Subject: Crop-spraying drone for our depots

We spray crops under contract from depots in several regions, often on wet or steep ground where tractors cannot go. We want a battery-powered drone with six rotors, and expect to take about 1,000 a year. We fly the machines and pay for every repair ourselves. It should be a middle-priced machine.

It carries 16 litres and flies for 0.16 hour with a full tank, on a 44.4 V supply to suit our chargers, drawing 4.5 kW on average. The tank must be sprayed out within that flight, over a strip at least 4.5 m wide. With the nose 10 degrees down, no more than 0.3 litre may be left. Our filling spout is 60 mm across.

It takes off from a trailer platform 2.7 m wide. Between fields one person packs it, without tools, to go between the wheel arches of a pickup: 1,250 mm wide, and 850 mm high under the cover. Two people lift it in, so it may weigh 26 kg at most with its battery and an empty tank.

It works in dust, sun, drizzle and its own spray, and is rinsed every evening. We ask for IP54.

Arms, motors and nozzles will hit things. Our mechanics must be able to change any of them at a depot with hand tools and no soldering.

The maker we have in mind machines, cuts and bends sheet, prints, welds, paints and assembles electronics in house. It buys mouldings in plastic and rubber, castings, forgings, extrusions, composite stock, springs and hoses from regular suppliers.

# The design

## What 16 litres does to the rotors

My mass budget is 20.4 kg with the pack and an empty tank. A first sum of the pieces gives 23.1 kg, so I size everything for the heavier case: 23.1 + 16 = 39.1 kg.

- Hover: 39.1 × 9.81 / 6 = 64 N a rotor.
- Full thrust: 128 N a rotor, twice the weight.
- At the fold: 128 N × 0.402 m = 51 N m.
- At the outer edge of the arm's clamp: 128 N × 0.682 m = 87 N m.

## Fitting the platform and the pickup

| Choice | Taken | Alternative | Why it loses |
|---|---|---|---|
| Propeller | 30 inch | 24 inch | Hover power goes with 1/diameter: 6 × 2.35 N m × 296 rad/s = 4.2 kW at the shafts becomes 5.2 kW |
| | | 34 inch | With the same tip gap it spans 2,695 mm, the whole platform |
| Packing | Arms fold down at mid-length | Arms swing level | At 90° opposite motors still measure 1,237 mm over their bells, against 1,091 mm folded down. A further swing runs the motors into the next arms, and thrust bends an upright pin |
| Arm tube | 35 × 32 carbon | 30 × 27 carbon | 1.6 times as flexible |
| Tank | Rotationally moulded | Blow-moulded | Dearer mould, for 1,000 a year |

The rotors stand 814 mm from the centre and from each other. Tips of 381 mm radius leave 52 mm between neighbours. The tank hangs between the splayed legs, and the battery sits in a pocket in its top.

The arm tube's section modulus is 1,270 mm³, so full thrust gives 87,000 / 1,270 = 69 MPa, against several hundred for tube wrapped mostly lengthwise; the clamp's pinch is still to be added.

## A fold that thrust closes

The pin lies level, 26 mm under the tube's axis. Thrust pushes the upper halves of the joint together and pulls on the pin: 51 N m over about 39 mm is 1.3 kN. The pin's weakest shear plane is at its tapped end, about 15 mm²: 650 / 15 = 43 MPa. The nylon lugs are weaker: 650 / (6 × 3.85) = 28 MPa of bearing; wet creep and fatigue are yet to be worked out.

A hand-turned sleeve, M45 × 3, wedges a tongue on the fixed half. Six turns move its mouth from 18 to 36 mm outboard of the pin, past the tongue's end at 33, and the arm drops through 85° onto a stop. The blades are first swung in along the arm.

## Rotor, pivots and current

| Axis | Needs | Has |
|---|---|---|
| Rotor, hovering | 4.7 × 64/128 = 2.4 N m | 3.2 N m rated |
| Rotor, full thrust | 4.7 N m at 4,000 rpm | 6.4 N m peak |
| Fold and lock | hand | locked in flight |

The motor drives the propeller directly. At 100 rpm/V a pack sagging to 40 V cannot reach 4,000 rpm, so full thrust belongs to a fresh pack. Two sealed 12 × 24 × 6 bearings carry the shaft, and the lower one takes the thrust.

Each blade pulls with an estimated 2.0 kN at 4,000 rpm. Beside the pivot hole its root has about 118 mm² left, which sees 17 MPa. Bending, the hole's notch and fatigue must be reckoned in before release. The pivot bush stands in the hub and in a top plate, so it is held at both ends and the two blades pull against each other.

The controllers are limited to 67 A each, 402 A together, against 440 A from the pack and 420 A for 10 s through the plug. After 10 s they must fall to 34 A each, a timed limit not yet in their specification: 204 A, and 2 A for the rest, against the plug's 210 A.

## A tank that runs dry

The floor falls 10° or more from every side to a central sump. The filler's narrowest bore is 70.6 mm. Spraying out 16 litres in 9.6 minutes takes 1.7 L/min, but that gives eight 015 tips only 0.4 bar, too little for a fan. At 1 bar they pass 2.7 L/min and empty the tank in 6 minutes; the pump is rated at 5. Eight 110° fan nozzles hang in pairs under the four diagonal motors. A silicone root lets each pair yield when crops strike it.

## Making 1,000 a year

Six arms turn 1,000 machines into 6,000 hinges and pods, which pays for moulds and dies.

| Pieces | Material | Process, and what it asks |
|---|---|---|
| Hub plates | aluminium 7075-T6 | Laser-cut, flat, 3 mm; heavier than carbon laminate but cheaper to cut |
| Deck plate | phenolic laminate | Routed |
| Canopy, lower shell | ABS | Injection-moulded; 2.4 mm walls, 2° draft |
| Arm saddles and caps, pod clamps, leg brackets | aluminium 6061-T6 | Sawn extrusion; one section, drilled |
| Hinge halves, sleeves, blades, yokes, skid tees, mast clamps | PA6-GF30 | Injection-moulded with draft; lock threads turned |
| Hinge pins | stainless 304 | Cold-headed |
| Pod housings and covers, leg sockets | aluminium A380 | Die-cast with draft; holes drilled |
| Stator carriers, bell caps | aluminium 6061-T6 | Turned; the caps' pockets and vents milled |
| Motor shafts; blade bushes | stainless 420; 303 | Turned; shafts hardened and ground |
| Blade hubs; top plates, tie bars | aluminium 6061-T6 | Milled; laser-cut |
| Skids, masts | aluminium 6061-T6 | Sawn |
| Tank; necks | HDPE | Rotationally moulded, 3 mm; necks injection-moulded and spin-welded in |
| Tank caps | PP | Injection-moulded, threads turned |
| Drop roots | silicone on stainless 304 | Compression-moulded over a laser-cut plate |
| Strap anchors | stainless 304 | Laser-cut, bent |
| Root seals; pads and gaskets | EPDM; EPDM and foam | Moulded; die-cut |
| End rings; skid foam; power board | PP; foam; FR4 | Laser-cut; sawn from tube; printed circuit board |

I buy the carbon tubes, frameless motors, bearings, controllers, battery, pump, flow meter, nozzles, fittings, camera and avionics.

## Wires and hoses through a folding arm

One sleeved harness runs inside each arm, below the hinge's cross pins, with slack for the fold. It plugs in at both ends. Liquid goes through 10 mm hose to the pump, 8 mm to a splitter on each flank, and 6 mm outside each diagonal arm. Hoses stay outside, so a leak does not run into the electronics.

## Building it and mending it

Saddles, lower shell and power board go on the lower plate, then the landing gear. Arms are built aside, laid in their saddles, plugged in and capped. Upper plate, avionics and canopy follow, then the tank, propellers and battery.

To change an arm, a mechanic takes off the canopy and the deck plate, unplugs the harness, takes out the retaining screw, slackens four root screws and slides the arm out. A diagonal arm's hose is also pulled from its fitting, and a side arm's antenna lead is unplugged. A motor is changed together with its pod's housing, because the plug on its leads does not pass the housing's 5 mm holes; cover and controller are kept. Nozzles are held by one nut each.

## Check against the brief

- Packed size: met. 1,091 mm across the blade bolts, 728 mm high over the antennas; no tools. Packing by one person is to be tried.
- Platform: met, 2,390 mm over the swept tips.
- Filling spout: met, 70.6 mm bore.
- Repairs without soldering: met for arms, motors and nozzles, though a motor takes its pod's housing with it. Tubes are bonded to their hinge halves, so a broken tube takes that half with it.
- 16 litres: to be tested; estimated room 18.1 litres.
- 0.16 hour at 4.5 kW and 44.4 V: to be tested. 4.5 kW × 0.16 h = 0.72 kWh of the pack's 44.4 V × 22 Ah = 0.98 kWh. Full, the shafts alone take 4.2 kW, so losses over 7% push the draw past 4.5 kW; spraying evenly, they average about 3.0 kW.
- Spraying out in one flight, and the 4.5 m strip: to be tested; rotor wash shapes the strip.
- Remainder, nose 10° down: to be tested. The strainer's top is first bared, at its rear edge, at an estimated 0.22 litre.
- 26 kg: to be weighed. The sum of 23.1 kg passes but is 2.7 kg over my budget; aluminium hub plates and a large pack are part of that.
- IP54: to be tested. The motors are open to cooling air and rely on varnished windings and sealed bearings. The canopy's seam has no gasket yet and needs one.
- Sun, spray and rinsing: not shown. The HDPE and PP must be UV-stabilised, and plastics and seals soak-tested in your chemicals.
- Middle price: not costed.

Two more weak spots. Each tank has 22 welds, so every one is tested for leaks. The canopy has about 5 mm of plastic under four ridges, which may show sink marks.

design.py (build123d, millimetres) builds the pieces and their assembly, and ends with product, the parts list, where each made piece names the folder of its shop programs. Its other words: bodies: what moves as one, the first standing still; joins: how the copies of a body hold; joints: a tree, each at 0 in the pose drawn; stops: copies that meet at the end of a range; cables: drawn only; order: each copy with the way it comes from, and how far; show: about six seconds of the product at work; carries: the load of its use; yearly: how many are made in a year; spec: the ratings, loads, sizes and flows of such a product; drives: what moves each axis; tools: tool points with their payload; balances: it walks, flies, swims or balances. Part 1 of 4:

FILE: design.py
"""Six-rotor crop sprayer, 16 litres, with arms that fold down at mid-length. The nose points to -y."""

import functools
import math

from build123d import *


# ---------------------------------------------------------------- layout
ARM_Z = 600  # arm axes above the floor
ROTOR_R = 814  # centre to each rotor
ARMS = range(6)  # right, rear right, rear left, left, front left, front right
DROP_ARMS = (1, 2, 4, 5)
MAST_ARMS = (0, 3)
PROP_ANGLES = (61, 156, 33, 88, 153, 47)
SPIN = (1, -1, 1, -1, 1, -1)  # 1: anticlockwise from above
TUBE_D, TUBE_BORE = 35, 32
TUBE_START = 86  # inner end of an arm, from the centre

# ---------------------------------------------------------------- body; heights from the arm axes
SHELL_CORNERS = [(47, 178), (50, 140), (122, 98.5), (146, 46)]  # a quarter of the plan; the tail is as the nose
SHELL_FACE = SHELL_CORNERS[-1][0]  # centre to the faces that the arms pass
NOSE_Y = SHELL_CORNERS[0][1]
SHELL_WALL, SHELL_DRAFT, SHELL_ROUND = 2.4, 2, 4
SHELL_FLOOR = -46
INSIDE_ROUND = 1.2  # half a wall, in the inside corners of canopy and yokes
DOME_R, DOME_TOP = 490, 59
CHANNEL_R, CHANNEL_TOP, CHANNEL_HALF, CHANNEL_LEAN = 560, 49, 52, 25
LIP_H = 2.5  # the lower shell's lip inside the canopy
TOWERS = [(110, 91), (0, 153), (-110, 91), (-110, -91), (0, -153), (110, -91)]  # canopy screws
TOWER_TOP = 12
SEAL_NECK, SEAL_FLANGE = 45, 51
PLATE_T = 3
PLATE_CORNERS = [(38, 135), (92, 103), (100, 82), (123, 81), (139, 44)]
LOWER_PLATE_Z, UPPER_PLATE_Z = -39, 21
DECK_R, POST_R = 68, 60  # deck plate and its six posts
SPACER_L, POST_L = 20, 35
BOARD_R, BOARD_T = 66, 2.4
BOARD_Z = LOWER_PLATE_Z + PLATE_T + SPACER_L
SOCKET_R = 36  # pod sockets on the board
MAIN_PADS, MAIN_HOLE = [(0, -7), (0, 7)], 6.3
POD_PADS, POD_PAD_HOLE = [(-3, 5.45), (-3, -5.45)], 3.8  # XT90
AUX_SOCKETS, AUX_PITCH = [(-38, 22), (38, -22)], 5  # XT30, for power module and camera
PUMP_SOCKET, SIGNAL_SOCKET = (0, -44), (0, 47)
PUMP_HEADER, PUMP_HEADER_H, PUMP_PLUG_L, PUMP_PITCH = (16, 6.4), 9, 6, 2.5  # Nano-Fit, six poles in a row
GLAND_D, PANEL_D = 25, 16  # M25 gland for the main lead, M16 socket for the pump's
LEAD_HOLES = {GLAND_D: (0, 0), PANEL_D: (0, -88)}
MAIN_CORE_D = 8.5  # 6 AWG
WHIPS, WHIP_STUD, WHIP_L = [(-32, 160), (32, 160)], 8, 58  # the radio link's antennas, under the tail
ROOT_START, ROOT_L, ROOT_HALF = 78, 54, 26.5  # arm saddle and cap
ROOT_SCREWS = [(x, y) for x in (87, 123) for y in (-22.5, 22.5)]
LIMIT_R, RETAIN_R = TUBE_START - 1.5, 105
UPPER_SCREWS = [(x + (11 if x < RETAIN_R else -11), y) for x, y in ROOT_SCREWS]
CLAMP_GAP = 1
CAMERA_Z, CAMERA_SCREW_X = -12, 20
CAMERA_W, CAMERA_H, CAMERA_L, LAMP_X = 90, 29, 24, 30
MAST_R, MAST_D, MAST_FOOT, MAST_L = 183, 5, 23, 95

# ---------------------------------------------------------------- fold; lengths along the arm from the pin
FOLD_R, PIN_DROP = 412, 26
FOLD_ANGLE = 85  # the stop leaves 20 between the nozzles of neighbouring arms
PIN_D, PIN_L = 6, 47.5
CROSS_PINS = (-51, -25)
SOCKET_END, SOCKET_FLOOR = -63, -15
SOCKET_BLEND = 2.5  # from the socket into the fork's back wall
FORK_IN, FORK_OUT, FORK_END, FORK_BACK, FORK_DEPTH = 19, 24, 15.5, -12, 40
BUTT, BUTT_LEAN = 33, 0.7  # the tongue's end, where the halves bear on each other
KNUCKLE_FLOOR, KNUCKLE_END = 36, 70.5
TUBE_PINS, TUBE_PIN_D, TUBE_PIN_L = (45, 61), 4, 40  # spring pins through knuckle and outer tube, under the sleeve
LOCK_D, LOCK_PITCH, LOCK_TURNS = 45, 3, 6
SLEEVE_START, SLEEVE_L, SLEEVE_R, SLEEVE_RIBS = 18, 60, 28.5, 36
END_RING_D, END_RING_T, END_SCREW_R = 48, 1, 21.2  # wipes the tube, and keeps grit out of the thread
CONE_R = (FORK_OUT, 22.6)  # the wedge of tongue and sleeve, at the sleeve's mouth and at the butt; the sleeve can take up 2.5 more
HARNESS_D, HARNESS_Z = 9, -9.3  # the harness passes under the cross pins
HARNESS_PLUG, HARNESS_WINDOW = (16, 8), (18, 11)  # its plug at the pod's end passes them too, and the pod's window
CLIP_R, CLIP_OFF = (265, 602), 9.5
CLIP_DROP = TUBE_D / 2 + CLIP_OFF

# ---------------------------------------------------------------- pod; from the rotor axis at the arm's height
POD_R, POD_TOP, POD_BOTTOM, POD_WALL = 42.5, 3, -17, 3
POD_NECK, POD_STOP = -86, -48
POD_EARS = [(x, y) for x in (-75, -57) for y in (-22, 22)]
POD_KEY_X, POD_KEY_Z, DRAIN_X = -66, -22, -92  # a screw from below clocks the pod and keeps it on the tube; the tube's drain
COVER_T, COVER_SCREW_R = 4, 35.5
FINS, FIN_R, FIN_H, FIN_FALL = 24, (26, 38.5), 3.5, 20  # under the cover
POD_GASKET_R, POD_GASKET_T, POD_GASKET_SEAT = 38.6, 1.5, 1  # foam on a ledge of the cover, squeezed by a third
DROP_SCREW_Y = 16
CARRIER_SCREW_R, CARRIER_PILOT = 19.5, 30
SHAFT_D, BEARING_D, BEARING_W = 12, 24, 6  # 6901-2RS, with rubber seals
BEARING_Z, PRELOAD_H = (0, 20), 0.4
PRELOAD_BOSS_D, PRELOAD_BOSS_H = 16, 0.6  # under the bell cap, on the wave washer, which may be pressed flat
STATOR_D, STATOR_BORE, STATOR_Z, STATOR_H, SLOTS, POLES = 81, 48, 8, 18, 36, 42
BELL_D, BELL_BORE, BELL_Z, RING_TOP, BELL_TOP = 86, 84, 5, 31, 37
VENTS, VENT_Z, VENT_H = 10, 32, 2.5  # slots in the bell's rim, through which it pumps air from the windings
HUB_SCREW, HUB_BOSS = 9, 16
HUB_BASE, HUB_H, HUB_W = 6, 14, 30
PIVOT_R, BUSH_D, BUSH_SEAT, BUSH_SPIGOT = 31, 10, 4.5, 7  # each bush stands in the hub and in the top plate
STEP_D, STEP_H, WAVE_H, SHIM_T = 20, 0.9, 1.2, 0.3  # a wave washer round a step of the hub sets the blade's friction
ROOT_T, WASHER_T, TOP_PLATE_T = 8, 0.5, 3
SHIM_Z = BELL_TOP + HUB_H - STEP_H + WAVE_H
BLADE_Z = SHIM_Z + SHIM_T + WASHER_T + ROOT_T / 2
TOP_PLATE_Z = BLADE_Z + ROOT_T / 2 + WASHER_T
BLADE_SWING = (-145, 141.5)  # until the shank meets the hub or the top plate
# radius, leading edge, trailing edge, pitch angle, thickness, height of the chord's middle, thickness at the edges
# 30 x 12 inch: about 62 N at 2800 rpm, and 128 N for 4.7 N m at 4000 rpm
BLADE_EDGE = 0.9  # blunt edges
BLADE_ROWS = [(34, 14.5, -14.5, 0, 5.6, 0, 5), (45, 14.5, -14.5, 0, 5.6, 0, 5), (58, 17, -15.5, 5, 5.4, 0, 3.6), (76, 23, -19, 14, 5.1, 0, 1.4),
              *((*row, BLADE_EDGE) for row in ((100, 28, -27, 20, 4.7, -1), (130, 29, -33, 19, 4.5, -1), (170, 28, -32, 15.5, 4.2, 0), (220, 26, -26, 12.5, 3.8, 1),
                                              (280, 24, -19, 10, 3.2, 1), (335, 21, -13, 8.5, 2.7, 0), (365, 17, -9, 8, 2.3, -1), (381, 8, -6, 7.5, 1.9, -2)))]

# ---------------------------------------------------------------- drop; heights from the arm's axis
DROP_Z = POD_BOTTOM - COVER_T
DROP_PLATE, DROP_PLATE_T, DROP_PLATE_SUNK = (20, 39), 2, 2.5  # a steel plate moulded into the root
ROD_D, ROD_TOP, ROD_L = 18, -40, 110
ROD_PINS, ROD_PIN_D, ROD_PIN_L = (-52, -134), 3, 22  # spring pins through root and yoke
YOKE_HALF, YOKE_WALL, YOKE_BOSS = 105, 2.5, -126
YOKE_TOP = [(0, -142), (32, -143), (62, -155), (92, -171), (120, -171)]
YOKE_UNDER = [(0, -162), (15, -162), (26, -158), (40, -161), (64, -168), (91, -188), (140, -188)]
YOKE_HOLE_X = 26
STEM_D, NOZZLE_Z = 12, -188
YOKE_TEE_Z = -156

# ---------------------------------------------------------------- landing gear; lengths up the leg from the skid
SKID_X, SKID_L, SKID_D, SKID_BORE = 260, 444, 18, 15
FOAM_D, FOAM_BORE, FOAM_L, FOAM_END = 35, 17, 85, 225
LEG_Y, LEG_SPLAY, LEG_D, LEG_BORE, LEG_START, LEG_L = 56, 15, 20, 18, 9.5, 550
LEG_TOP = (ARM_Z + LOWER_PLATE_Z - FOAM_D / 2) / math.cos(math.radians(LEG_SPLAY))
LEG_TOP_X = SKID_X - LEG_TOP * math.sin(math.radians(LEG_SPLAY))
FLANGE = [(-24, -15), (-4, -25), (6, -25), (14.5, -7), (14.5, 7), (6, 25), (-4, 25), (-24, 15)]
FLANGE_SCREWS = [(-18, -10.5), (-18, 10.5), (1, -19.5), (1, 19.5)]
FLANGE_T, LEG_SOCKET_L = 6.5, 42
WINDOW_X, WINDOW_GAP, LEG_GASKET_T = LEG_TOP_X + 1.5, 1.75, 3  # the sockets' windows in the shell's floor
TEE_H, TEE_HALF = 52, 22
BRACKET_AT, BRACKET_L, BRACKET_FOOT, BRACKET_SCREW, BRACKET_PINCH = 316, 24, 18.5, 20, 16
PLUG_SEAT_AT, LEG_CLIP_AT = 345, 475

# ---------------------------------------------------------------- tank; heights from the floor
TANK_WALL, TANK_ROUND = 3, 12
TANK_BOTTOM, TANK_BELT, TANK_TOP, RAIL_TOP, POCKET_Z = 182, 297, 386, 403, 368
SUMP_Y, SUMP_HALF, FLOOR_FALL = (-26, 50), 35, 10  # the floor falls from every side to a sump, which stays wet nose down or nose up
TANK_FRONT, TANK_BACK = -172, 215
FILLER_Y, FILLER_R, FILLER_TOP, FILLER_CHIN, FILLER_FLARE = -213, 52, 383, 353, 11
NECK_D, NECK_MOUTH, NECK_TOP, NECK_TURNS = 90, 76, 406, 2.5
RIDGE_PITCH, RIDGE_H, RIDGE_CREST, RIDGE_FLANK = 5, 2.5, 1.4, 15  # trapezoidal threads of both necks
RIDGE_PLAY, RIDGE_END_PLAY = 0.6, 0.5  # a side, and along the axis: room for the scatter of moulded HDPE, and for grit
CAP_D, CAP_H = 102, 21
GASKET_T, GASKET_SQUEEZE, RIM_T, RIM_SQUEEZE = 3, 0.9, 2, 0.4  # foam under the filler cap, a silicone bead on the strainer
OUTLET_Y, OUTLET_D, OUTLET_MOUTH, OUTLET_END, OUTLET_TURNS = sum(SUMP_Y) / 2, 42, 30, TANK_BOTTOM - 21, 2
NECK_WALL, PILOT_L, PILOT_PLAY, OUTLET_HOLE, OUTLET_FLANGE = 3.5, 2.5, 0.1, 40, 54
BOSS_SIZES, BOSS_T = {4: (11, 18), 6: (16, 32)}, 2.5  # thread: the hole in the wall, and the welded flange
INSERT_SIZES = {4: (6.3, 10), 6: (9, 15)}  # thread: diameter and length
PUMP_Y, PUMP_FEET, PUMP_DROP = -77, [(x, y) for x in (-31, 31) for y in (-16, 20)], 28
METER_Y, METER_FEET = 120, [(-20, 0), (20, 0)]
SPLITTER_Y, SPARE_X = -102, 39
BATTERY = (154, 210, 92)
BATTERY_Y, PAD_T = -4, 3
STRAP_Y, STRAP_W, STRAP_T, ANCHOR_X = -42, 25, 1.5, 112
ANCHOR_T, ANCHOR_BEND, ANCHOR_SCREW_Y = 1.5, 60, 10

SHUT_OFF = 5  # the lean of faces along which the halves of a mould shut on each other
COARSE = {3: 0.5, 4: 0.7, 5: 0.8, 6: 1}  # metric pitches
X, Y, Z = Vector(1, 0, 0), Vector(0, 1, 0), Vector(0, 0, 1)


# ================================================================ features that many pieces use
def tan(degrees):
    return math.tan(math.radians(degrees))


def polar(radius, degrees):
    return radius * math.cos(math.radians(degrees)), radius * math.sin(math.radians(degrees))


def ring_of(radius, count, first=0):
    return [polar(radius, first + 360 * k / count) for k in range(count)]


def quartered(corners):
    """A whole outline, clockwise, from the corners of its first quarter."""
    half = [*corners, *((x, -y) for x, y in corners[::-1])]
    return [*half, *((-x, -y) for x, y in half)]


def inset(corners, by):
    """The outline with every side moved inward."""
    points = [Vector(*c[:2]) for c in corners]
    way = math.copysign(1, sum(a.cross(b).Z for a, b in zip(points, points[1:] + points[:1])))
    moved = []
    for before, here, after in zip(points[-1:] + points[:-1], points, points[1:] + points[:1]):
        a, b = (Z.cross(side).normalized() * way for side in (here - before, after - here))
        moved.append(tuple(here + (a + b) * (by / (1 + a.dot(b))))[:2])
    return moved


def outline(corners, plane=Plane.XY, radius=0):
    """A face from corners (x, y) or (x, y, radius)."""
    points = [plane.from_local_coords((c[0], c[1], 0)) for c in corners]
    runs = []
    for corner, before, here, after in zip(corners, points[-1:] + points[:-1], points, points[1:] + points[:1]):
        r = corner[2] if len(corner) > 2 else radius
        a, b = (before - here).normalized(), (after - here).normalized()
        half = math.radians(a.get_angle(b)) / 2
        runs.append([here + a * (r / math.tan(half)), here + (a + b).normalized() * (r / math.sin(half) - r), here + b * (r / math.tan(half))] if r else [here])
    edges = []
    for run, following in zip(runs, runs[1:] + runs[:1]):
        edges += [Edge.make_three_point_arc(*run)] if len(run) > 1 else []
        edges += [Edge.make_line(run[-1], following[0])] if (run[-1] - following[0]).length > 1e-6 else []
    return Face(Wire(edges))


def oblong(width, height, x=0, y=0):
    return [(x - width / 2, y - height / 2), (x + width / 2, y - height / 2), (x + width / 2, y + height / 2), (x - width / 2, y + height / 2)]


def prism(corners, start, end, plane=Plane.XY, radius=0, draft=0, mode=Mode.ADD):
    """Extrudes an outline along the plane's normal; with draft it narrows from start to end."""
    way = plane.z_dir * math.copysign(1, end - start)
    face = outline(corners, plane.offset(start), radius)
    if face.normal_at().dot(way) < 0:
        face = outline(corners[::-1], plane.offset(start), radius)
    return extrude(face, amount=abs(end - start), taper=draft, mode=mode)


def turned(profile, at=(0, 0, 0), along=Z, mode=Mode.ADD):
    """Revolves a profile of (radius, height) about an axis."""
    frame = Plane(origin=at, z_dir=along)
    return revolve(outline(profile, Plane(origin=at, x_dir=frame.x_dir, z_dir=-frame.y_dir)), Axis(at, along), mode=mode)


def post(d, start, end, at=(0, 0, 0), along=Z, draft=0, mode=Mode.ADD):
    """A round boss or hole, d across at its start; with draft it narrows toward its end."""
    return turned([(0, start), (d / 2, start), (d / 2 - abs(end - start) * tan(draft), end), (0, end)], at, along, mode)


def hole(at, along, d, depth):
    return {"at": tuple(at), "along": tuple(along), "d": d, "depth": depth}


def tapped(at, along, size, thread, depth=None):
    return {**hole(at, along, round(size - COARSE[size], 2), depth or thread + 3 * COARSE[size]), "tap": size, "tap_depth": thread}


def drill(holes):
    """Drilled and tapped holes, with the drill's point."""
    for h in holes:
        r = h["d"] / 2
        mouth = [(h["tap"] / 2, 0), (h["tap"] / 2, h["tap_depth"]), (r, h["tap_depth"])] if "tap" in h else [(r, 0)]
        turned([(0, 0), *mouth, (r, h["depth"]), (0, h["depth"] + r * tan(31))], h["at"], h["along"], Mode.SUBTRACT)


def tube(d, bore, length, holes=()):
    with BuildPart() as part:
        turned([(bore / 2, 0), (d / 2, 0), (d / 2, length), (bore / 2, length)])
        drill(holes)
    return part.part


def revolved(profile):
    with BuildPart() as part:
        turned(profile)
    return part.part


def facing(at, way):
    """A place whose z points that way."""
    return Plane(origin=at, z_dir=way).location


SIDE = Plane.XZ  # outlines seen from the side: (x, z), extruded toward -y
END = Plane.YZ  # outlines seen from the end: (y, z), extruded toward +x


# ================================================================ body
def shell_plan(wall):
    """The plan at the seam, that far inside the skin; the corners beside the nose are hollow."""
    whole = quartered(SHELL_CORNERS)
    return [(x, y, SHELL_ROUND + (wall if abs(c[1]) == SHELL_CORNERS[1][1] else 2 - wall)) for (x, y), c in zip(inset(whole, wall), whole)]


@functools.cache
def canopy_body(wall=0):
    """A dome on faceted walls, with a shallow channel from nose to tail."""
    with BuildPart() as channel:
        foot = CHANNEL_HALF + wall / math.cos(math.radians(CHANNEL_LEAN)) - CHANNEL_TOP * tan(CHANNEL_LEAN)
        prism([(-foot, 0), (foot, 0), (foot + 80 * tan(CHANNEL_LEAN), 80), (-foot - 80 * tan(CHANNEL_LEAN), 80)], -200, 200, SIDE)
        with Locations((0, 0, CHANNEL_TOP - CHANNEL_R)):
            Cylinder(CHANNEL_R - wall, 300, rotation=(0, 90, 0), mode=Mode.SUBTRACT)
        if not wall:
            fillet(channel.faces().filter_by(GeomType.CYLINDER).edges().sort_by(SortBy.LENGTH)[-2:], INSIDE_ROUND)
    with BuildPart() as body:
        prism(shell_plan(wall), 0, DOME_TOP + 5, draft=SHELL_DRAFT)
        with Locations((0, 0, DOME_TOP - DOME_R)):
            Sphere(DOME_R - wall, rotation=(0, 90, 0), mode=Mode.INTERSECT)
        if not wall:
            fillet(body.faces().filter_by(GeomType.SPHERE).edges(), 2.5)
        add(channel.part, mode=Mode.SUBTRACT)
    return body.part


@functools.cache
def tub_body(wall=0):
    with BuildPart() as body:
        prism(shell_plan(wall), 0, SHELL_FLOOR + wall, draft=SHELL_DRAFT)
        fillet(body.faces().sort_by(Axis.Z)[0].edges(), 3.6 - wall)
    return body.part


def seal_notches():
    for k in ARMS:
        post(SEAL_NECK, SHELL_FACE - 6, SHELL_FACE + 2, along=Vector(*polar(1, 60 * k)), mode=Mode.SUBTRACT)


def make_canopy():
    with BuildPart() as room:
        add(canopy_body(SHELL_WALL + INSIDE_ROUND))
        offset(amount=INSIDE_ROUND, kind=Kind.ARC)  # rounds every corner between walls, dome and channel
        for x, y in TOWERS:  # bosses for the screws
            turned([(1.2, TOWER_TOP), (3.2, TOWER_TOP), (3.6, DOME_TOP), (0.8, DOME_TOP)], (x, y, 0), mode=Mode.SUBTRACT)
            fillet(room.edges(Select.LAST).filter_by(lambda edge: edge.is_closed and edge.center().Z > TOWER_TOP + 1).sort_by(SortBy.LENGTH)[-1], INSIDE_ROUND / 2)
    with BuildPart() as canopy:
        add(canopy_body())
        add(room.part, mode=Mode.SUBTRACT)
        prism(shell_plan(SHELL_WALL / 2), 0, LIP_H + 0.3, draft=SHELL_DRAFT, mode=Mode.SUBTRACT)  # rebate for the lip
        seal_notches()
    return canopy.part


CAMERA_FACE = NOSE_Y + CAMERA_Z * tan(SHELL_DRAFT)
NOSE = Pos(0, -CAMERA_FACE, CAMERA_Z) * Rot(SHELL_DRAFT, 0, 0)  # the camera's seat on the leaning nose
NOSE_HOLES = [hole((NOSE * Pos(x, -0.2, 0)).position, Rot(SHELL_DRAFT, 0, 0).y_axis.direction, d, 3.5) for x, d in ((-CAMERA_SCREW_X, 3.4), (CAMERA_SCREW_X, 3.4), (-33, 6))]


def tower_bores():
    """The wells that the canopy screws go up."""
    with BuildPart() as bores:
        for x, y in TOWERS:
            post(8.2, SHELL_FLOOR, TOWER_TOP - SHELL_WALL, (x, y, 0), draft=0.75)
        for x, y in ring_of(POST_R, 6, 30):
            post(7, SHELL_FLOOR, LOWER_PLATE_Z - SHELL_WALL, (x, y, 0), draft=2)
    return bores.part


def make_lower_shell(drilled=True):
    with BuildPart() as lip:
        prism(shell_plan(SHELL_WALL / 2 + 0.1), 0, LIP_H, draft=SHELL_DRAFT)
        prism(shell_plan(SHELL_WALL), 0, LIP_H, mode=Mode.SUBTRACT)
    with BuildPart() as shell:
        add(tub_body())
        add(tub_body(SHELL_WALL), mode=Mode.SUBTRACT)
        add(lip.part)
        for x, y in TOWERS:
            post(12, SHELL_FLOOR + 1, TOWER_TOP, (x, y, 0), draft=0.75)
            post(3.2, TOWER_TOP - 4, TOWER_TOP, (x, y, 0), mode=Mode.SUBTRACT)
        for x, y in ring_of(POST_R, 6, 30):  # pads against the lower plate
            post(11.5, SHELL_FLOOR + 1, LOWER_PLATE_Z, (x, y, 0), draft=2)
            post(3.4, SHELL_FLOOR, LOWER_PLATE_Z, (x, y, 0), mode=Mode.SUBTRACT)
        add(tower_bores(), mode=Mode.SUBTRACT)
        for sx in (-1, 1):  # windows for the leg sockets
            for sy in (-1, 1):
                window = [(sx * (WINDOW_X + x), sy * LEG_Y + y) for x, y in inset(FLANGE, -WINDOW_GAP)]
                prism(window, SHELL_FLOOR - 1, SHELL_FLOOR + SHELL_WALL + 0.5, radius=5.7, mode=Mode.SUBTRACT)
        for d, (x, y) in [*LEAD_HOLES.items(), *((WHIP_STUD, at) for at in WHIPS)]:
            post(d + 0.4, SHELL_FLOOR - 1, SHELL_FLOOR + 4, (x, y, 0), mode=Mode.SUBTRACT)
        seal_notches()
        drill(NOSE_HOLES if drilled else [])
    return shell.part


SEAL_GROOVE = (-3.3, 0.3)  # from the shell's face
SEAL_LEAD = 18.9  # an antenna's lead passes between the tube and the seal


def make_root_seal():
    bore, neck, flange = TUBE_D / 2 - 0.75, SEAL_NECK / 2 + 0.3, SEAL_FLANGE / 2
    with BuildPart() as seal:
        turned([(bore, -5.8), (flange - 1, -5.8), (flange - 1, SEAL_GROOVE[0]), (neck, SEAL_GROOVE[0]), (neck, SEAL_GROOVE[1]), (flange, SEAL_GROOVE[1]), (flange, 3.5, 2), (bore + 4.7, 4.5), (bore + 4.3, 8), (bore, 8)])
    return seal.part


def make_lead_seal():
    """The root seal of a side arm, with a channel that grips the antenna's lead."""
    with BuildPart() as seal:
        add(make_root_seal())
        prism(oblong(4.6, 2.3, SEAL_LEAD - 1), -6, 9, radius=1.1, mode=Mode.SUBTRACT)
    return seal.part


def on_arms(points):
    return [tuple((Rot(0, 0, 60 * k) * Pos(x, y)).position)[:2] for k in ARMS for x, y in points]


def on_legs(points):
    return [(sx * (LEG_TOP_X + x), sy * LEG_Y + y) for sx in (1, -1) for sy in (-1, 1) for x, y in points]


def plate(corners, radius, holes, windows=(), thickness=PLATE_T):
    """A flat piece with round holes {d: centres} and windows (corners, radius)."""
    with BuildPart() as part:
        with BuildSketch():
            add(outline(corners, radius=radius))
            for d, centres in holes.items():
                with Locations(*centres):
                    Circle(d / 2, mode=Mode.SUBTRACT)
            for window, r in windows:
                add(outline(window, radius=r), mode=Mode.SUBTRACT)
        extrude(amount=thickness, dir=Z)
    return part.part


def make_lower_plate():
    holes = {4.5: on_arms(ROOT_SCREWS) + on_legs(FLANGE_SCREWS), 3.4: ring_of(POST_R, 6, 30), GLAND_D + 3: [LEAD_HOLES[GLAND_D]], PANEL_D + 4: [LEAD_HOLES[PANEL_D]]}
    webs = [([polar(r, 60 * k + turn) for r, turn in ((25, -16), (57, -22), (57, 22), (25, 16))], 5) for k in ARMS]  # lightening
    ends = [([(-12, end * 106), (12, end * 106), (22, end * 125), (-22, end * 125)], 4) for end in (-1, 1)]
    return plate(quartered(PLATE_CORNERS), 5, holes, webs + ends)


CABLE_SLOTS = [(oblong(12, 30, x, 0), 5) for x in (-47, 47)] + [(oblong(30, 12, 0, y), 5) for y in (-45, 45)]


def make_upper_plate():
    return plate(quartered(PLATE_CORNERS), 5, {4.5: on_arms(UPPER_SCREWS), 8: on_arms(ROOT_SCREWS), 6.5: on_arms([(LIMIT_R, 0), (RETAIN_R, 0)])}, [(ring_of(DECK_R + 1, 12, 0), 10)])


def make_deck_plate():
    return plate(ring_of(DECK_R, 12, 0), 9, {3.4: ring_of(POST_R, 6, 30)}, CABLE_SLOTS)


def cradle(height):
    """The section of a root saddle or cap: two posts and a half ring, with the tube's axis at the origin."""
    inner, arch = ROOT_HALF - 8, UPPER_PLATE_Z
    with BuildSketch(END) as section:
        with Locations((0, CLAMP_GAP / 2)):
            Rectangle(2 * ROOT_HALF, height - CLAMP_GAP / 2, align=(Align.CENTER, Align.MIN))
        if height > arch:
            add(outline([(-inner, height + 1), (-inner, 13, 1.5), (-9, arch, 10), (9, arch, 10), (inner, 13, 1.5), (inner, height + 1)]), mode=Mode.SUBTRACT)
        else:
            for side in (-1, 1):
                add(outline([(side * 7, height + 1), (side * inner, 12, 1.5), (side * inner, height + 1)]), mode=Mode.SUBTRACT)
        Circle(TUBE_D / 2, mode=Mode.SUBTRACT)
    return section.sketch


SADDLE_H = -LOWER_PLATE_Z - PLATE_T
SADDLE_HOLES = [tapped((x - ROOT_START, y, z), way, 4, 11) for x, y in ROOT_SCREWS for z, way in ((CLAMP_GAP / 2, Z), (SADDLE_H, -Z))]
ROOT_CAP_HOLES = [*(hole((x - ROOT_START, y, UPPER_PLATE_Z), -Z, 4.5, 22) for x, y in ROOT_SCREWS), *(tapped((x - ROOT_START, y, UPPER_PLATE_Z), -Z, 4, 9) for x, y in UPPER_SCREWS),
                  *(tapped((r - ROOT_START, 0, UPPER_PLATE_Z), -Z, 3, 5) for r in (LIMIT_R, RETAIN_R))]


def make_arm_saddle():
    """Drawn feet up; it is fitted the other way round."""
    with BuildPart() as saddle:
        extrude(cradle(SADDLE_H), amount=ROOT_L, dir=X)
        drill(SADDLE_HOLES)
    return saddle.part


def make_root_cap():
    with BuildPart() as cap:
        extrude(cradle(UPPER_PLATE_Z), amount=ROOT_L, dir=X)
        drill(ROOT_CAP_HOLES)
    return cap.part


def make_power_board():
    holes = {3.2: ring_of(POST_R, 6, 30), MAIN_HOLE: MAIN_PADS, POD_PAD_HOLE: on_arms([(SOCKET_R + x, y) for x, y in POD_PADS]), 1.8: [(x, y + side * AUX_PITCH / 2) for x, y in AUX_SOCKETS for side in (-1, 1)]}
    return plate(ring_of(BOARD_R, 12, 0), 0, holes, thickness=BOARD_T)


def plug_half(width, height, length, male, socket_l=None):
    """Half of a keyed plug along +x, lying on z = 0; the halves meet at x = 0."""
    def keyed(less):
        w, top, key = width / 2 - less, height - less, height / 5
        return [(-w, less), (w - key, less), (w, less + key), (w, top - key), (w - key, top), (-w, top)]

    with BuildPart() as half:
        if male:
            prism(keyed(0), 0, length, END)
            prism(keyed(1.1), -(socket_l or length) / 2, 0, END)
        else:
            prism(keyed(0), -length, 0, END)
            prism(keyed(1), -length / 2, 0, END, mode=Mode.SUBTRACT)
    return half.part


def cased_unit(length, width, height):
    """An electronic unit in its case, with a recessed socket at each end."""
    with BuildPart() as unit:
        prism(oblong(length, width), 0, height, radius=4)
        chamfer(unit.faces().sort_by(Axis.Z)[-1].edges(), 1.2)
        for side in (-1, 1):
            prism(oblong(width - 12, 5, 0, height / 2), side * (length / 2 - 3), side * length / 2, END, mode=Mode.SUBTRACT)
    return unit.part


GLAND_L, GLAND_THREAD, PANEL_THREAD, PANEL_PLUG_L = 22, 12, 8, 36


def make_gland():
    """Seals and grips the main lead, and its long thread lines the lower plate's hole; it hangs from z = 0."""
    with BuildPart() as gland:
        turned([(0, GLAND_THREAD), (GLAND_D / 2, GLAND_THREAD), (GLAND_D / 2, -8), (14, -8), (14, -GLAND_L, 4), (0, -GLAND_L)])
        prism(ring_of(29 / math.sqrt(3), 6), 0, -5)
        post(2 * MAIN_CORE_D + 1, GLAND_THREAD, -GLAND_L, mode=Mode.SUBTRACT)
    return gland.part


def make_whip():
    """A sealed antenna on a stud; it hangs from z = 0."""
    r = WHIP_STUD / 2
    return revolved([(0, PANEL_THREAD), (r, PANEL_THREAD), (r, 0), (7, 0), (7, -4), (5, -6), (4.5, -18), (3.8, -WHIP_L, 3), (0, -WHIP_L)])


def make_panel_socket():
    r = PANEL_D / 2
    return revolved([(0, PANEL_THREAD), (r, PANEL_THREAD), (r, 0), (9.5, 0), (9.5, -2), (r, -2), (r, -8), (6.5, -8), (6.5, -1), (0, -1)])


def make_panel_plug():
    return revolved([(0, -1), (6.45, -1), (6.45, -8), (9, -8), (9, -16), (7.5, -17), (6, -PANEL_PLUG_L), (0, -PANEL_PLUG_L)])


def make_leg_gasket():
    """Foam 3 wide in the gap of 2 between a leg socket and its window."""
    return plate(inset(FLANGE, -WINDOW_GAP - 0.5), 6.2, {}, [(inset(FLANGE, 0.75), 3.2)], LEG_GASKET_T)


def make_camera():
    with BuildPart() as camera:
        prism(oblong(CAMERA_W, CAMERA_H), 0, CAMERA_L, SIDE, radius=13)
        fillet(camera.faces().sort_by(Axis.Y)[0].edges(), 2)
        prism([(-25, 10), (25, 10), (22, 18, 2), (-22, 18, 2)], 0, 16, SIDE)
        prism(oblong(CAMERA_W - 8, CAMERA_H - 8), CAMERA_L - 1, CAMERA_L, SIDE, radius=10, mode=Mode.SUBTRACT)
        turned([(0, -3), (8.5, -3), (8.5, 3), (6.5, 3), (6, 1.5), (0, 2.5)], (0, -CAMERA_L, 0), -Y)  # lens
        for side in (-1, 1):
            post(16, CAMERA_L - 4, CAMERA_L, (side * LAMP_X, 0, 0), -Y, mode=Mode.SUBTRACT)
            post(3, 0, 8, (side * CAMERA_SCREW_X, 0, 0), -Y, mode=Mode.SUBTRACT)
    return camera.part


MAST_PINCH_Z = -25
MAST_CLAMP_HOLES = [hole((0, -4, MAST_PINCH_Z), Y, 3.4, 9)]


def mast_bore():
    with BuildPart() as bore:
        post(MAST_D + 0.1, MAST_FOOT, 39)
    return bore.part


def make_mast_clamp(drilled=True):
    bore = TUBE_D / 2
    with BuildPart() as clamp:
        turned([(bore, 0), (bore + 0.04, 3.5), (bore + 2.9, 3.5), (bore + 3, 0), (bore + 2.9, -3.5), (bore + 0.04, -3.5)], along=X)
        turned([(0, bore + 2), (4.2, bore + 2), (4.6, 24), (4.6, 37), (3.8, 39), (0, 39)])
        for side in (-1, 1):
            prism(oblong(8, 11, 0, MAST_PINCH_Z + 1), 0, side * 3.5, END, radius=1, draft=1)
            prism(oblong(1.5, 16, 0, MAST_PINCH_Z + 1), side * 3.5, 0, END, draft=1, mode=Mode.SUBTRACT)
        add(mast_bore(), mode=Mode.SUBTRACT)
        drill(MAST_CLAMP_HOLES if drilled else [])
    return clamp.part


def make_mast():
    with BuildPart() as mast:
        post(MAST_D, 0, MAST_L)
    return mast.part


def make_antenna():
    """Stands on the mast's top."""
    return revolved([(0, 0), (MAST_D / 2 + 0.05, 0), (MAST_D / 2 + 0.05, -9), (5, -9), (6, -4), (31, -4, 5), (31, 8, 6), (0, 10)])


# ================================================================ arm and fold
INNER_TUBE_L = FOLD_R + SOCKET_FLOOR - TUBE_START
OUTER_TUBE_L = ROTOR_R + POD_STOP - FOLD_R - KNUCKLE_FLOOR


def make_inner_tube():
    """Along z; its x is the arm's underside."""
    pins = [hole((0, -TUBE_D / 2, FOLD_R + x - TUBE_START), Y, PIN_D + 0.05, TUBE_D) for x in CROSS_PINS]
    return tube(TUBE_D, TUBE_BORE, INNER_TUBE_L, [*pins, hole((-TUBE_D / 2, 0, RETAIN_R - TUBE_START), X, 3.2, TUBE_D)])


def make_outer_tube():
    """Along z; its x is the arm's underside. All holes are drilled in one jig, which sets the rotor upright."""
    pins = [hole((0, -TUBE_D / 2, x - KNUCKLE_FLOOR), Y, TUBE_PIN_D, TUBE_D) for x in TUBE_PINS]
    under = [hole((TUBE_D / 2, 0, OUTER_TUBE_L + x - POD_STOP), -X, d, 3) for x, d in ((POD_KEY_X, 4.1), (DRAIN_X, 3))]
    return tube(TUBE_D, TUBE_BORE, OUTER_TUBE_L, pins + under)


BUNG_L = 8


def make_tube_bung():
    """Split, to go round the harness. One closes each end of an arm, and takes the harness's pull off its plug."""
    r = TUBE_BORE / 2 + 0.5
    with BuildPart() as bung:
        turned([(0, 0), (r, 0), (r, BUNG_L - 1), (r - 1, BUNG_L), (0, BUNG_L)], along=X)
        post(HARNESS_D, 0, BUNG_L, (0, 0, HARNESS_Z), X, mode=Mode.SUBTRACT)
    return bung.part


def tube_seat(mouth, floor, way_through):
    """The tapered seat of an arm tube, and the harness's way on from it."""
    with BuildPart() as seat:
        way = math.copysign(1, floor - mouth)
        r = TUBE_D / 2 + 0.03
        wide = r + abs(floor - mouth) * tan(0.5)
        turned([(0, mouth), (wide + 0.5, mouth), (wide, mouth + way * 0.8), (r, floor), (15.2, floor), (15, way_through), (0, way_through)], along=X)
    return seat.part


BUTT_FACE = Plane(origin=(BUTT, 0, 0), z_dir=(1, 0, -tan(BUTT_LEAN)))
FORK_HOLES = [hole((x, -FORK_OUT - 0.5, z), Y, PIN_D, 2 * FORK_OUT + 1) for x, z in ((0, -PIN_DROP), *((x, 0) for x in CROSS_PINS))]
CROWN = oblong(19, 18, 6)


def fork_room():
    """Between the cheeks and under the tongue."""
    with BuildPart() as room:
        turned([(0, FORK_BACK + 0.5), (FORK_IN, FORK_BACK + 0.3), (FORK_IN, FORK_END), (FORK_IN - 0.6, BUTT + 1), (0, BUTT + 1)], along=X)
        split(bisect_by=Plane.XY)
        prism([(FORK_BACK + 0.3, -FORK_IN), (60, -FORK_IN), (60, FORK_IN), (FORK_BACK + 0.3, FORK_IN)], 0, -FORK_DEPTH - 1, draft=-0.5)
        prism(inset(CROWN, 2.5), 15, FORK_IN + 0.3, radius=2, draft=3)  # cores the flat crown out
    return room.part


def make_hinge_fork(drilled=True):
    """The fixed half: a socket on the inner tube, two cheeks for the pin, and the tongue that the sleeve grips."""
    skin, rib = 21.2, 22.1
    ribs = [point for x in (-46, -32) for point in ((skin, x - 1.3), (rib, x - 0.8), (rib, x + 0.8), (skin, x + 1.3))]
    collar = FORK_BACK - 4
    with BuildPart() as tongue:
        turned([(0, collar), (skin, collar), (FORK_OUT, collar + 0.6), (CONE_R[0], SLEEVE_START), (CONE_R[1], BUTT), (CONE_R[1] - 0.1, BUTT + 0.5), (0, BUTT + 0.5)], along=X)
        split(bisect_by=Plane.XY)
        split(bisect_by=BUTT_FACE, keep=Keep.BOTTOM)
    with BuildPart() as gussets:  # behind the back wall
        for y in (-11, 11):
            prism(oblong(30, 3.2, collar - 4, y), -17, -FORK_DEPTH, draft=0.7)
        prism([(-29, -17), (-22, 4 - FORK_DEPTH, 4), (collar + 1.5, -FORK_DEPTH + 1), (collar + 1.5, -17)], -20, 20, SIDE, mode=Mode.INTERSECT)
    with BuildPart() as fork:
        prism([(collar + 0.6, -FORK_OUT), (FORK_END, -FORK_OUT), (FORK_END, FORK_OUT), (collar + 0.6, FORK_OUT)], 0, -FORK_DEPTH, draft=0.5)
        prism([(-20, 1), (-20, -FORK_DEPTH), (FORK_END, -FORK_DEPTH, 9), (FORK_END + 1, 1)], -30, 30, SIDE, mode=Mode.INTERSECT)
        add(tongue.part)
        turned([(0, SOCKET_END), (rib, SOCKET_END), (rib, SOCKET_END + 2.5), (skin, SOCKET_END + 3), *ribs,
                (skin, collar + 1, SOCKET_BLEND), (skin + SOCKET_BLEND, collar + 1), (0, collar + 2)], along=X)
        prism(CROWN, 15, FORK_OUT + 1.2, radius=2, draft=3)  # flat crown
        prism([(SOCKET_END + 2, -18.4), (collar + 1, -18.4), (collar + 1, 18.4), (SOCKET_END + 2, 18.4)], 0, 13, draft=1)  # a rib along each shoulder
        add(gussets.part)
        for x in CROSS_PINS:
            post(10.5, -PIN_L / 2, PIN_L / 2, (x, 0, 0), Y)
        add(fork_room(), mode=Mode.SUBTRACT)
        add(tube_seat(SOCKET_END, SOCKET_FLOOR, FORK_BACK + 1), mode=Mode.SUBTRACT)
        drill(FORK_HOLES if drilled else [])
    return fork.part


KNUCKLE_HOLES = [hole((0, -FORK_IN, -PIN_DROP), Y, PIN_D + 0.1, 2 * FORK_IN), *(hole((x, -LOCK_D / 2, 0), Y, TUBE_PIN_D, LOCK_D) for x in TUBE_PINS)]
KNUCKLE_THREAD = (BUTT + 1.5, KNUCKLE_END)
CHANNEL_START, LUG_R = 2, 11
WEB_BACK, WEB_TOE, WEB_ROOT, WEB_BLEND, WEB_ROUND = 12, 14, 14.6, 5, 1  # a web joins the lugs, and spreads the pin's pull over the channel's width
CHANNEL_FACE = Plane(origin=(CHANNEL_START, 0, 0), z_dir=(1, 0, tan(SHUT_OFF)))  # the channel's open end, between the lugs


def make_hinge_knuckle(drilled=True):
    """The moving half: two lugs on the pin with a web between them, a channel for the harness, and a threaded socket on the outer tube."""
    side, wall, r = FORK_IN - 0.2, 4.3, LOCK_D / 2
    stop = math.radians(FOLD_ANGLE)
    heel = [(x, (FORK_BACK + 0.08 - x * math.cos(stop)) / math.sin(stop) - PIN_DROP, corner) for x, corner in ((-LUG_R, LUG_R + 0.1), (BUTT, 0))]  # meets the fork's back wall when folded
    with BuildPart() as lugs:
        prism(oblong(80, 2 * side, 10), 0, -FORK_DEPTH, draft=0.5)
        prism([(-LUG_R - 0.4, 0), *heel, (BUTT, 0)], -30, 30, SIDE, mode=Mode.INTERSECT)
        turned([(0, FORK_BACK), (LOCK_D, FORK_BACK), (LOCK_D, WEB_TOE), (r - 0.2, WEB_ROOT, WEB_BLEND), (r - 0.2, BUTT), (0, BUTT)], along=X, mode=Mode.INTERSECT)
        fillet(lugs.edges().sort_by(Axis.Z)[0], WEB_ROUND)
    with BuildPart() as channel:
        prism([(0, -side), (BUTT + 2, -side), (BUTT + 2, side), (0, side)], 0, -FORK_DEPTH, draft=0.5)
        post(LOCK_D - 0.4, 0, BUTT + 3, along=X, mode=Mode.INTERSECT)
        split(bisect_by=CHANNEL_FACE, keep=Keep.TOP)
    with BuildPart() as groove:
        prism(oblong(80, 2 * (side - wall)), 0, -FORK_DEPTH, draft=0.5)
        post(LOCK_D - 2 * wall, 0, BUTT + 5, along=X, mode=Mode.INTERSECT)
    with BuildPart() as socket:
        turned([(0, BUTT - 0.5), (r - 0.1, BUTT - 0.5), (r, BUTT + 1), (r, KNUCKLE_END - 2), (r - 2, KNUCKLE_END), (0, KNUCKLE_END)], along=X)
        split(bisect_by=BUTT_FACE, keep=Keep.TOP)
    with BuildPart() as knuckle:
        add(lugs.part)
        prism(oblong(60, 2 * (side - wall), WEB_BACK - 30), 0, -FORK_DEPTH, radius=WEB_ROUND, draft=-0.5, mode=Mode.SUBTRACT)
        add(channel.part)
        add(groove.part, mode=Mode.SUBTRACT)
        add(socket.part)
        add(tube_seat(KNUCKLE_END, KNUCKLE_FLOOR, BUTT - 1), mode=Mode.SUBTRACT)
        drill(KNUCKLE_HOLES if drilled else [])
    return knuckle.part


SLEEVE_CONE = BUTT - SLEEVE_START
SLEEVE_FLOOR, SLEEVE_RELIEF = SLEEVE_L - 5, 5
SLEEVE_PLAIN = 5.5  # between cone and thread, so that the cone wedges before the thread reaches the end of the knuckle's
SLEEVE_THREAD = (SLEEVE_CONE + SLEEVE_PLAIN, SLEEVE_FLOOR - SLEEVE_RELIEF)
SLEEVE_MINOR = LOCK_D - 1.08 * LOCK_PITCH
END_SCREWS = ring_of(END_SCREW_R, 3, 170)


def make_lock_sleeve(threaded=True):
    """Along z from its mouth."""
    core, r, minor = 26.2, LOCK_D / 2, SLEEVE_MINOR / 2
    bore = [(r, SLEEVE_FLOOR), (r, SLEEVE_THREAD[0])] if threaded else [(minor - 0.6, SLEEVE_FLOOR), (minor - 0.2, SLEEVE_THREAD[0] + 2), (r, SLEEVE_THREAD[0])]
    with BuildPart() as sleeve:
        turned([(CONE_R[0] + 0.6, 0), (SLEEVE_R + 0.3, 0), (SLEEVE_R + 0.2, 3.5), (core + 0.4, 4), (core - 0.2, SLEEVE_L, 2), (TUBE_D / 2 + 0.4, SLEEVE_L), (TUBE_D / 2 + 0.4, SLEEVE_FLOOR),
                *bore, (CONE_R[1], SLEEVE_CONE), (CONE_R[0] - 0.07, 0.8)])
        rib = loft([outline(oblong(top - 25.5, width, (top + 25.5) / 2), Plane.XY.offset(z)) for z, top, width in ((3, SLEEVE_R, 3.2), (SLEEVE_L - 4, SLEEVE_R - 0.6, 2.2))], ruled=True, mode=Mode.PRIVATE)
        with PolarLocations(0, SLEEVE_RIBS):
            add(rib)
        for x, y in END_SCREWS:
            post(1.8, SLEEVE_FLOOR, SLEEVE_L, (x, y, 0), mode=Mode.SUBTRACT)
    return sleeve.part


def make_end_ring():
    with BuildPart() as ring:
        with BuildSketch():
            Circle(END_RING_D / 2)
            Circle(TUBE_D / 2 + 0.2, mode=Mode.SUBTRACT)
            with Locations(*END_SCREWS):
                Circle(1.2, mode=Mode.SUBTRACT)
        extrude(amount=END_RING_T)
    return ring.part


PIN_HEAD, PIN_KEY, PIN_R = 2.6, 3, PIN_D / 2 - 0.02
PIN_PROFILE = [(0, PIN_HEAD), (2.4, PIN_HEAD), (4.75, 1.1), (4.75, 0), (PIN_R, 0), (PIN_R, 0.3 - PIN_L), (PIN_R - 0.3, -PIN_L), (0, -PIN_L)]
PIN_HOLES = [tapped((0, 0, -PIN_L), Z, 4, 10)]


def make_hinge_pin(drilled=True):
    with BuildPart() as pin:
        turned(PIN_PROFILE)
        with BuildSketch(Plane.XY.offset(PIN_HEAD)):
            RegularPolygon(PIN_KEY / 2, 6, major_radius=False)
        extrude(amount=-2, mode=Mode.SUBTRACT)
        drill(PIN_HOLES if drilled else [])
    return pin.part

def make_hose_clip(d):
    """A cable tie round a tube along x, with a loop for the hose below it."""
    drop = d / 2 + CLIP_OFF
    with BuildPart() as clip:
        post(d + 2.6, -2.5, 2.5, along=X)
        prism(oblong(5, 7, 0, -d / 2 - 3), -3, 3, END)
        post(11.6, -2.5, 2.5, (0, 0, -drop), X)
        post(d, -4, 4, along=X, mode=Mode.SUBTRACT)
        post(8.6, -4, 4, (0, 0, -drop), X, mode=Mode.SUBTRACT)
    return clip.part


# ================================================================ pod and motor
COVER_SCREWS = ring_of(COVER_SCREW_R, 4, 45)
CARRIER_SCREWS = ring_of(CARRIER_SCREW_R, 4, 45)
PHASE_HOLES, PHASE_HOLE_D, PHASE_D = [(x, 32) for x in (-7.5, 0, 7.5)], 5, 3.5  # three thin-wall 10 AWG leads
POD_HOLES = [*(tapped((x, y, POD_BOTTOM), Z, 3, 8) for x, y in COVER_SCREWS), *(tapped((x, y, -CLAMP_GAP / 2), -Z, 3, 8) for x, y in POD_EARS),
             *(hole((x, y, POD_TOP), -Z, 3.4, 4) for x, y in CARRIER_SCREWS), tapped((POD_KEY_X, 0, POD_KEY_Z), Z, 4, 6.5, 7.5)]


def window_outline(grow=0):
    """The harness's window, seen along the arm, about its own middle."""
    width, height = (size + 2 * grow for size in HARNESS_WINDOW)
    with BuildSketch(END, mode=Mode.PRIVATE) as window:
        SlotOverall(width, height)
    return window.sketch


def pod_room():
    with BuildPart() as room:
        post(2 * (POD_R - POD_WALL), POD_BOTTOM, POD_TOP - POD_WALL, draft=2.5)
        fillet(room.faces().sort_by(Axis.Z)[-1].edges(), 1.5)
        for x, y in COVER_SCREWS:
            post(8.6, POD_BOTTOM, POD_TOP, (x, y, 0), draft=-2.5, mode=Mode.SUBTRACT)
    return room.part


def pod_seat():
    """The cradle's hollow, open upward; the tube's end stops on its sloping back."""
    with BuildPart() as seat:
        post(TUBE_D, POD_NECK - 1, POD_STOP + 2, along=X)
        prism(oblong(60, TUBE_D, POD_STOP - 28), 0, 10)
        split(bisect_by=Plane(origin=(POD_STOP, 0, -TUBE_D / 2), z_dir=(1, 0, -tan(2.5))), keep=Keep.BOTTOM)
    return seat.part


POD_STEP = Plane(origin=(POD_STOP + 0.3, 0, -CLAMP_GAP / 2), z_dir=(1, 0, -tan(SHUT_OFF)))  # the step from the cradle's edges up to the drum's roof


def make_pod_housing(drilled=True):
    """A drum under the motor, open below for the controller, with a cradle for the arm's end."""
    neck = TUBE_D / 2 + 3
    with BuildPart() as cradle_body:
        turned([(0, POD_NECK), (neck, POD_NECK + 0.6), (neck, POD_STOP + 2), (neck - 4, POD_STOP + 6.5), (0, POD_STOP + 6.5)], along=X)
        split(bisect_by=Plane.XY.offset(-CLAMP_GAP / 2), keep=Keep.BOTTOM)
    with BuildPart() as pod:
        post(2 * POD_R, POD_TOP, POD_BOTTOM, draft=1.5)
        prism([(POD_STOP + 0.1, -neck + 1), (-22, -36), (-22, 36), (POD_STOP + 0.1, neck - 1)], POD_TOP, POD_BOTTOM, draft=1.5)  # blend into the neck
        split(bisect_by=POD_STEP, keep=Keep.TOP)
        add(cradle_body.part)
        for side in (-1, 1):
            prism(oblong(27, 10, -66, side * 21), -CLAMP_GAP / 2, -7, radius=3.5, draft=2)
        post(9, -TUBE_D / 2, POD_KEY_Z, (POD_KEY_X, 0, 0), draft=3)
        add(pod_seat(), mode=Mode.SUBTRACT)
        add(pod_room(), mode=Mode.SUBTRACT)
        for side in (-1, 1):  # the blend is cored from below
            post(5.6, POD_BOTTOM - 2, -1, (POD_STOP + 5.2, side * 15.5, 0), draft=2, mode=Mode.SUBTRACT)
        post(CARRIER_PILOT + 0.3, POD_TOP, -1, draft=1.5, mode=Mode.SUBTRACT)
        for x, y in PHASE_HOLES:
            post(PHASE_HOLE_D, POD_TOP, -1, (x, y, 0), draft=3, mode=Mode.SUBTRACT)
        if drilled:
            drill(POD_HOLES)
            extrude(Pos(POD_STOP - 1, 0, HARNESS_Z) * window_outline(), amount=WINDOW_DEPTH + 1, dir=X, mode=Mode.SUBTRACT)
    return pod.part


WINDOW_DEPTH = 11.5


def make_harness_bush():
    """Split, to go round the harness once its plug is through the window; along x from its flange."""
    with BuildPart() as bush:
        extrude(window_outline(0.15), amount=8, dir=X)
        extrude(window_outline(0.5), amount=1, dir=-X)
        post(HARNESS_D, -1, 8, along=X, mode=Mode.SUBTRACT)
    return bush.part


def make_phase_bush():
    """Lines a lead's hole in the pod's roof; along z from its flange."""
    r, bore = PHASE_HOLE_D / 2 + 0.1, PHASE_D / 2
    return revolved([(bore, -1), (r + 0.8, -1), (r + 0.8, 0), (r, 0), (r, POD_WALL - 0.5), (r - 0.3, POD_WALL), (bore, POD_WALL)])


POD_CLAMP_L, POD_CLAMP_EAR = 35, 4.5
POD_CLAMP_HOLES = [hole((x - POD_NECK, y, POD_CLAMP_EAR), -Z, 3.4, 5) for x, y in POD_EARS]


def pod_clamp_section():
    with BuildSketch(END) as section:
        add(outline([(-26, CLAMP_GAP / 2), (26, CLAMP_GAP / 2), (26, POD_CLAMP_EAR, 1), (-26, POD_CLAMP_EAR, 1)]))
        Circle(TUBE_D / 2 + 2.2)
        with Locations((0, CLAMP_GAP / 2)):
            Rectangle(60, 30, align=(Align.CENTER, Align.MAX), mode=Mode.SUBTRACT)
        Circle(TUBE_D / 2, mode=Mode.SUBTRACT)
    return section.sketch


def make_pod_clamp():
    with BuildPart() as clamp:
        extrude(pod_clamp_section(), amount=POD_CLAMP_L, dir=X)
        drill(POD_CLAMP_HOLES)
    return clamp.part


COVER_DISH, DROP_BOSS_D, DROP_BOSS_TOP = 1.5, 7.5, 3.5
DROP_HOLES = [(0, -DROP_SCREW_Y), (0, DROP_SCREW_Y)]
COVER_HOLES = [*(hole((x, y, 0), -Z, 3.4, 5) for x, y in COVER_SCREWS), *(tapped((x, y, -COVER_T - DROP_PLATE_SUNK), Z, 3, 7, 8) for x, y in DROP_HOLES)]  # those of the drop are blind


def make_pod_cover(drilled=True):
    """Closes the drum, and cools the controller that is potted in its dish."""
    r, ledge = POD_R - 0.6, -POD_GASKET_SEAT
    with BuildPart() as fin:  # it falls away toward the rim
        prism(oblong(FIN_R[1] - FIN_R[0], 2.4, sum(FIN_R) / 2), -COVER_T, -COVER_T - FIN_H, radius=1, draft=6)
        split(bisect_by=Plane(origin=(FIN_R[1], 0, -COVER_T - 0.5), z_dir=(-tan(FIN_FALL), 0, 1)), keep=Keep.TOP)
    with BuildPart() as cover:
        turned([(0, -COVER_T), (r - 0.1, -COVER_T, 1), (r, ledge), (POD_GASKET_R, ledge), (POD_GASKET_R - 0.1, 0), (31, 0), (30.5, -COVER_DISH), (0, -COVER_DISH)])
        for x, y in DROP_HOLES:
            post(DROP_BOSS_D, -COVER_DISH, DROP_BOSS_TOP, (x, y, 0), draft=4)
            post(DROP_BOSS_D, -COVER_T, -COVER_T - DROP_PLATE_SUNK, (x, y, 0), draft=6)
        add([Rot(0, 0, 360 * k / FINS) * fin.part for k in range(FINS) if 360 * k / FINS % 90 != 45])  # none where the screws are
        drill(COVER_HOLES if drilled else [])
    return cover.part


def make_pod_gasket():
    return tube(2 * POD_R - 1.2, 2 * POD_GASKET_R, POD_GASKET_T)


CONTROLLER_TOP = 5.6
# where each plug meets its socket on the controller's board
HARNESS_SOCKET, PHASE_SOCKET = Pos(-23, 0, CONTROLLER_TOP) * Rot(0, 0, 180), Pos(22.5, 9, CONTROLLER_TOP) * Rot(0, 0, -90)
PHASE_PLUG, POD_PLUG_L = (15, 6), 11


def make_speed_controller():
    """The potted power stage, with its board, capacitors and two keyed sockets."""
    with BuildPart() as unit:
        post(74, 4, CONTROLLER_TOP)
        for d, places in ((12, COVER_SCREWS), (DROP_BOSS_D + 1, DROP_HOLES)):
            for x, y in places:
                post(d, 4, CONTROLLER_TOP, (x, y, 0), mode=Mode.SUBTRACT)
        prism(oblong(52, 21), 0, 4, radius=3)  # switches on their heat spreader
        for y in (-13.5, 13.5):
            post(8, -31, -15, (0, y, CONTROLLER_TOP + 3.7), X)
        add([HARNESS_SOCKET * plug_half(*HARNESS_PLUG, 9, False), PHASE_SOCKET * plug_half(*PHASE_PLUG, 9, False)])
    return unit.part


CARRIER_TOP = STATOR_Z + STATOR_H
CARRIER_OUTSIDE = [(CARRIER_PILOT / 2 - 0.5, -1), (CARRIER_PILOT / 2, -0.5), (CARRIER_PILOT / 2, POD_TOP), (27, POD_TOP), (27, STATOR_Z), (STATOR_BORE / 2 - 0.02, STATOR_Z), (STATOR_BORE / 2 - 0.02, CARRIER_TOP - 0.5), (STATOR_BORE / 2 - 0.5, CARRIER_TOP)]
SEAT_R = (BEARING_D - 0.01) / 2  # M7
CARRIER_INSIDE = [(SEAT_R + 0.4, CARRIER_TOP), (SEAT_R, CARRIER_TOP - 0.4), (SEAT_R, BEARING_Z[1]), (10.5, BEARING_Z[1]), (10.5, BEARING_W), (SEAT_R, BEARING_W), (SEAT_R, -0.6), (SEAT_R + 0.4, -1)]
CARRIER_HOLES = [tapped((x, y, POD_TOP), Z, 3, 9) for x, y in CARRIER_SCREWS]


def make_stator_carrier():
    with BuildPart() as carrier:
        turned(CARRIER_OUTSIDE + CARRIER_INSIDE)
        drill(CARRIER_HOLES)
    return carrier.part


def make_stator():
    """The lamination stack with a coil on each tooth."""
    with BuildPart() as stator:
        turned([(STATOR_BORE / 2, 0), (29, 0), (29, STATOR_H), (STATOR_BORE / 2, STATOR_H)])
        with PolarLocations(0, SLOTS):
            with Locations((33.5, 0, STATOR_H / 2)):
                Box(10, 4.6, STATOR_H + 4)
            with Locations((STATOR_D / 2 - 1.1, 0, STATOR_H / 2)):
                Box(2, 5.6, STATOR_H)
    return stator.part


def make_magnet_ring():
    """The steel shell of the bell with its magnets."""
    with BuildPart() as ring:
        turned([(BELL_BORE / 2, 0), (BELL_D / 2, 0), (BELL_D / 2, RING_TOP - BELL_Z), (BELL_BORE / 2, RING_TOP - BELL_Z)])
        with PolarLocations(STATOR_D / 2 + 1.1, POLES):
            with Locations((0, 0, STATOR_Z - BELL_Z + STATOR_H / 2)):
                Box(1.4, 5, STATOR_H)
    return ring.part


HUB_SCREWS = [(x, y) for x in (-HUB_SCREW, HUB_SCREW) for y in (-HUB_SCREW, HUB_SCREW)]
BELL_SEAT = CARRIER_TOP + PRELOAD_H
BELL_UNDER, BELL_EDGE, BELL_PRESS = BELL_SEAT + PRELOAD_BOSS_H, 1.2, 0.06
BELL_BOSS = [(PRELOAD_BOSS_D / 2, BELL_SEAT), (PRELOAD_BOSS_D / 2 + PRELOAD_BOSS_H, BELL_UNDER)]
# the spigot, 4 long, is pressed into the ring with retaining compound
BELL_SPIGOT = [(BELL_BORE / 2 - 0.3, BELL_UNDER), ((BELL_BORE + BELL_PRESS) / 2, BELL_UNDER + 0.4), ((BELL_BORE + BELL_PRESS) / 2, RING_TOP), (BELL_D / 2, RING_TOP)]
COIL_ROOM_R, COIL_ROOM_TOP, FAN_D = (20, 39.6), 29.5, 16  # a groove over the coils, and pockets whose webs are the fan's vanes
FAN_POCKETS = ring_of(COIL_ROOM_R[1] - FAN_D / 2 - 0.2, VENTS)
VENT_CUTTER, VENT_R = 25, 48
BELL_HOLES = [tapped((x, y, BELL_TOP), -Z, 3, 7, 8.2) for x, y in HUB_SCREWS]


def make_bell_cap():
    r = SHAFT_D / 2
    with BuildPart() as cap:
        turned([(r, BELL_SEAT), *BELL_BOSS, *BELL_SPIGOT, (BELL_D / 2, BELL_TOP - BELL_EDGE), (BELL_D / 2 - BELL_EDGE, BELL_TOP), (r + 0.5, BELL_TOP), (r, BELL_TOP - 0.5)])
        turned([(COIL_ROOM_R[0], BELL_UNDER), (COIL_ROOM_R[1], BELL_UNDER), (COIL_ROOM_R[1], COIL_ROOM_TOP), (COIL_ROOM_R[0], COIL_ROOM_TOP)], mode=Mode.SUBTRACT)
        for pocket, vent in zip(FAN_POCKETS, ring_of(VENT_R, VENTS)):
            post(FAN_D, COIL_ROOM_TOP, VENT_Z + VENT_H, (*pocket, 0), mode=Mode.SUBTRACT)
            post(VENT_CUTTER, VENT_Z, VENT_Z + VENT_H, (*vent, 0), mode=Mode.SUBTRACT)
        drill(BELL_HOLES)
    return cap.part
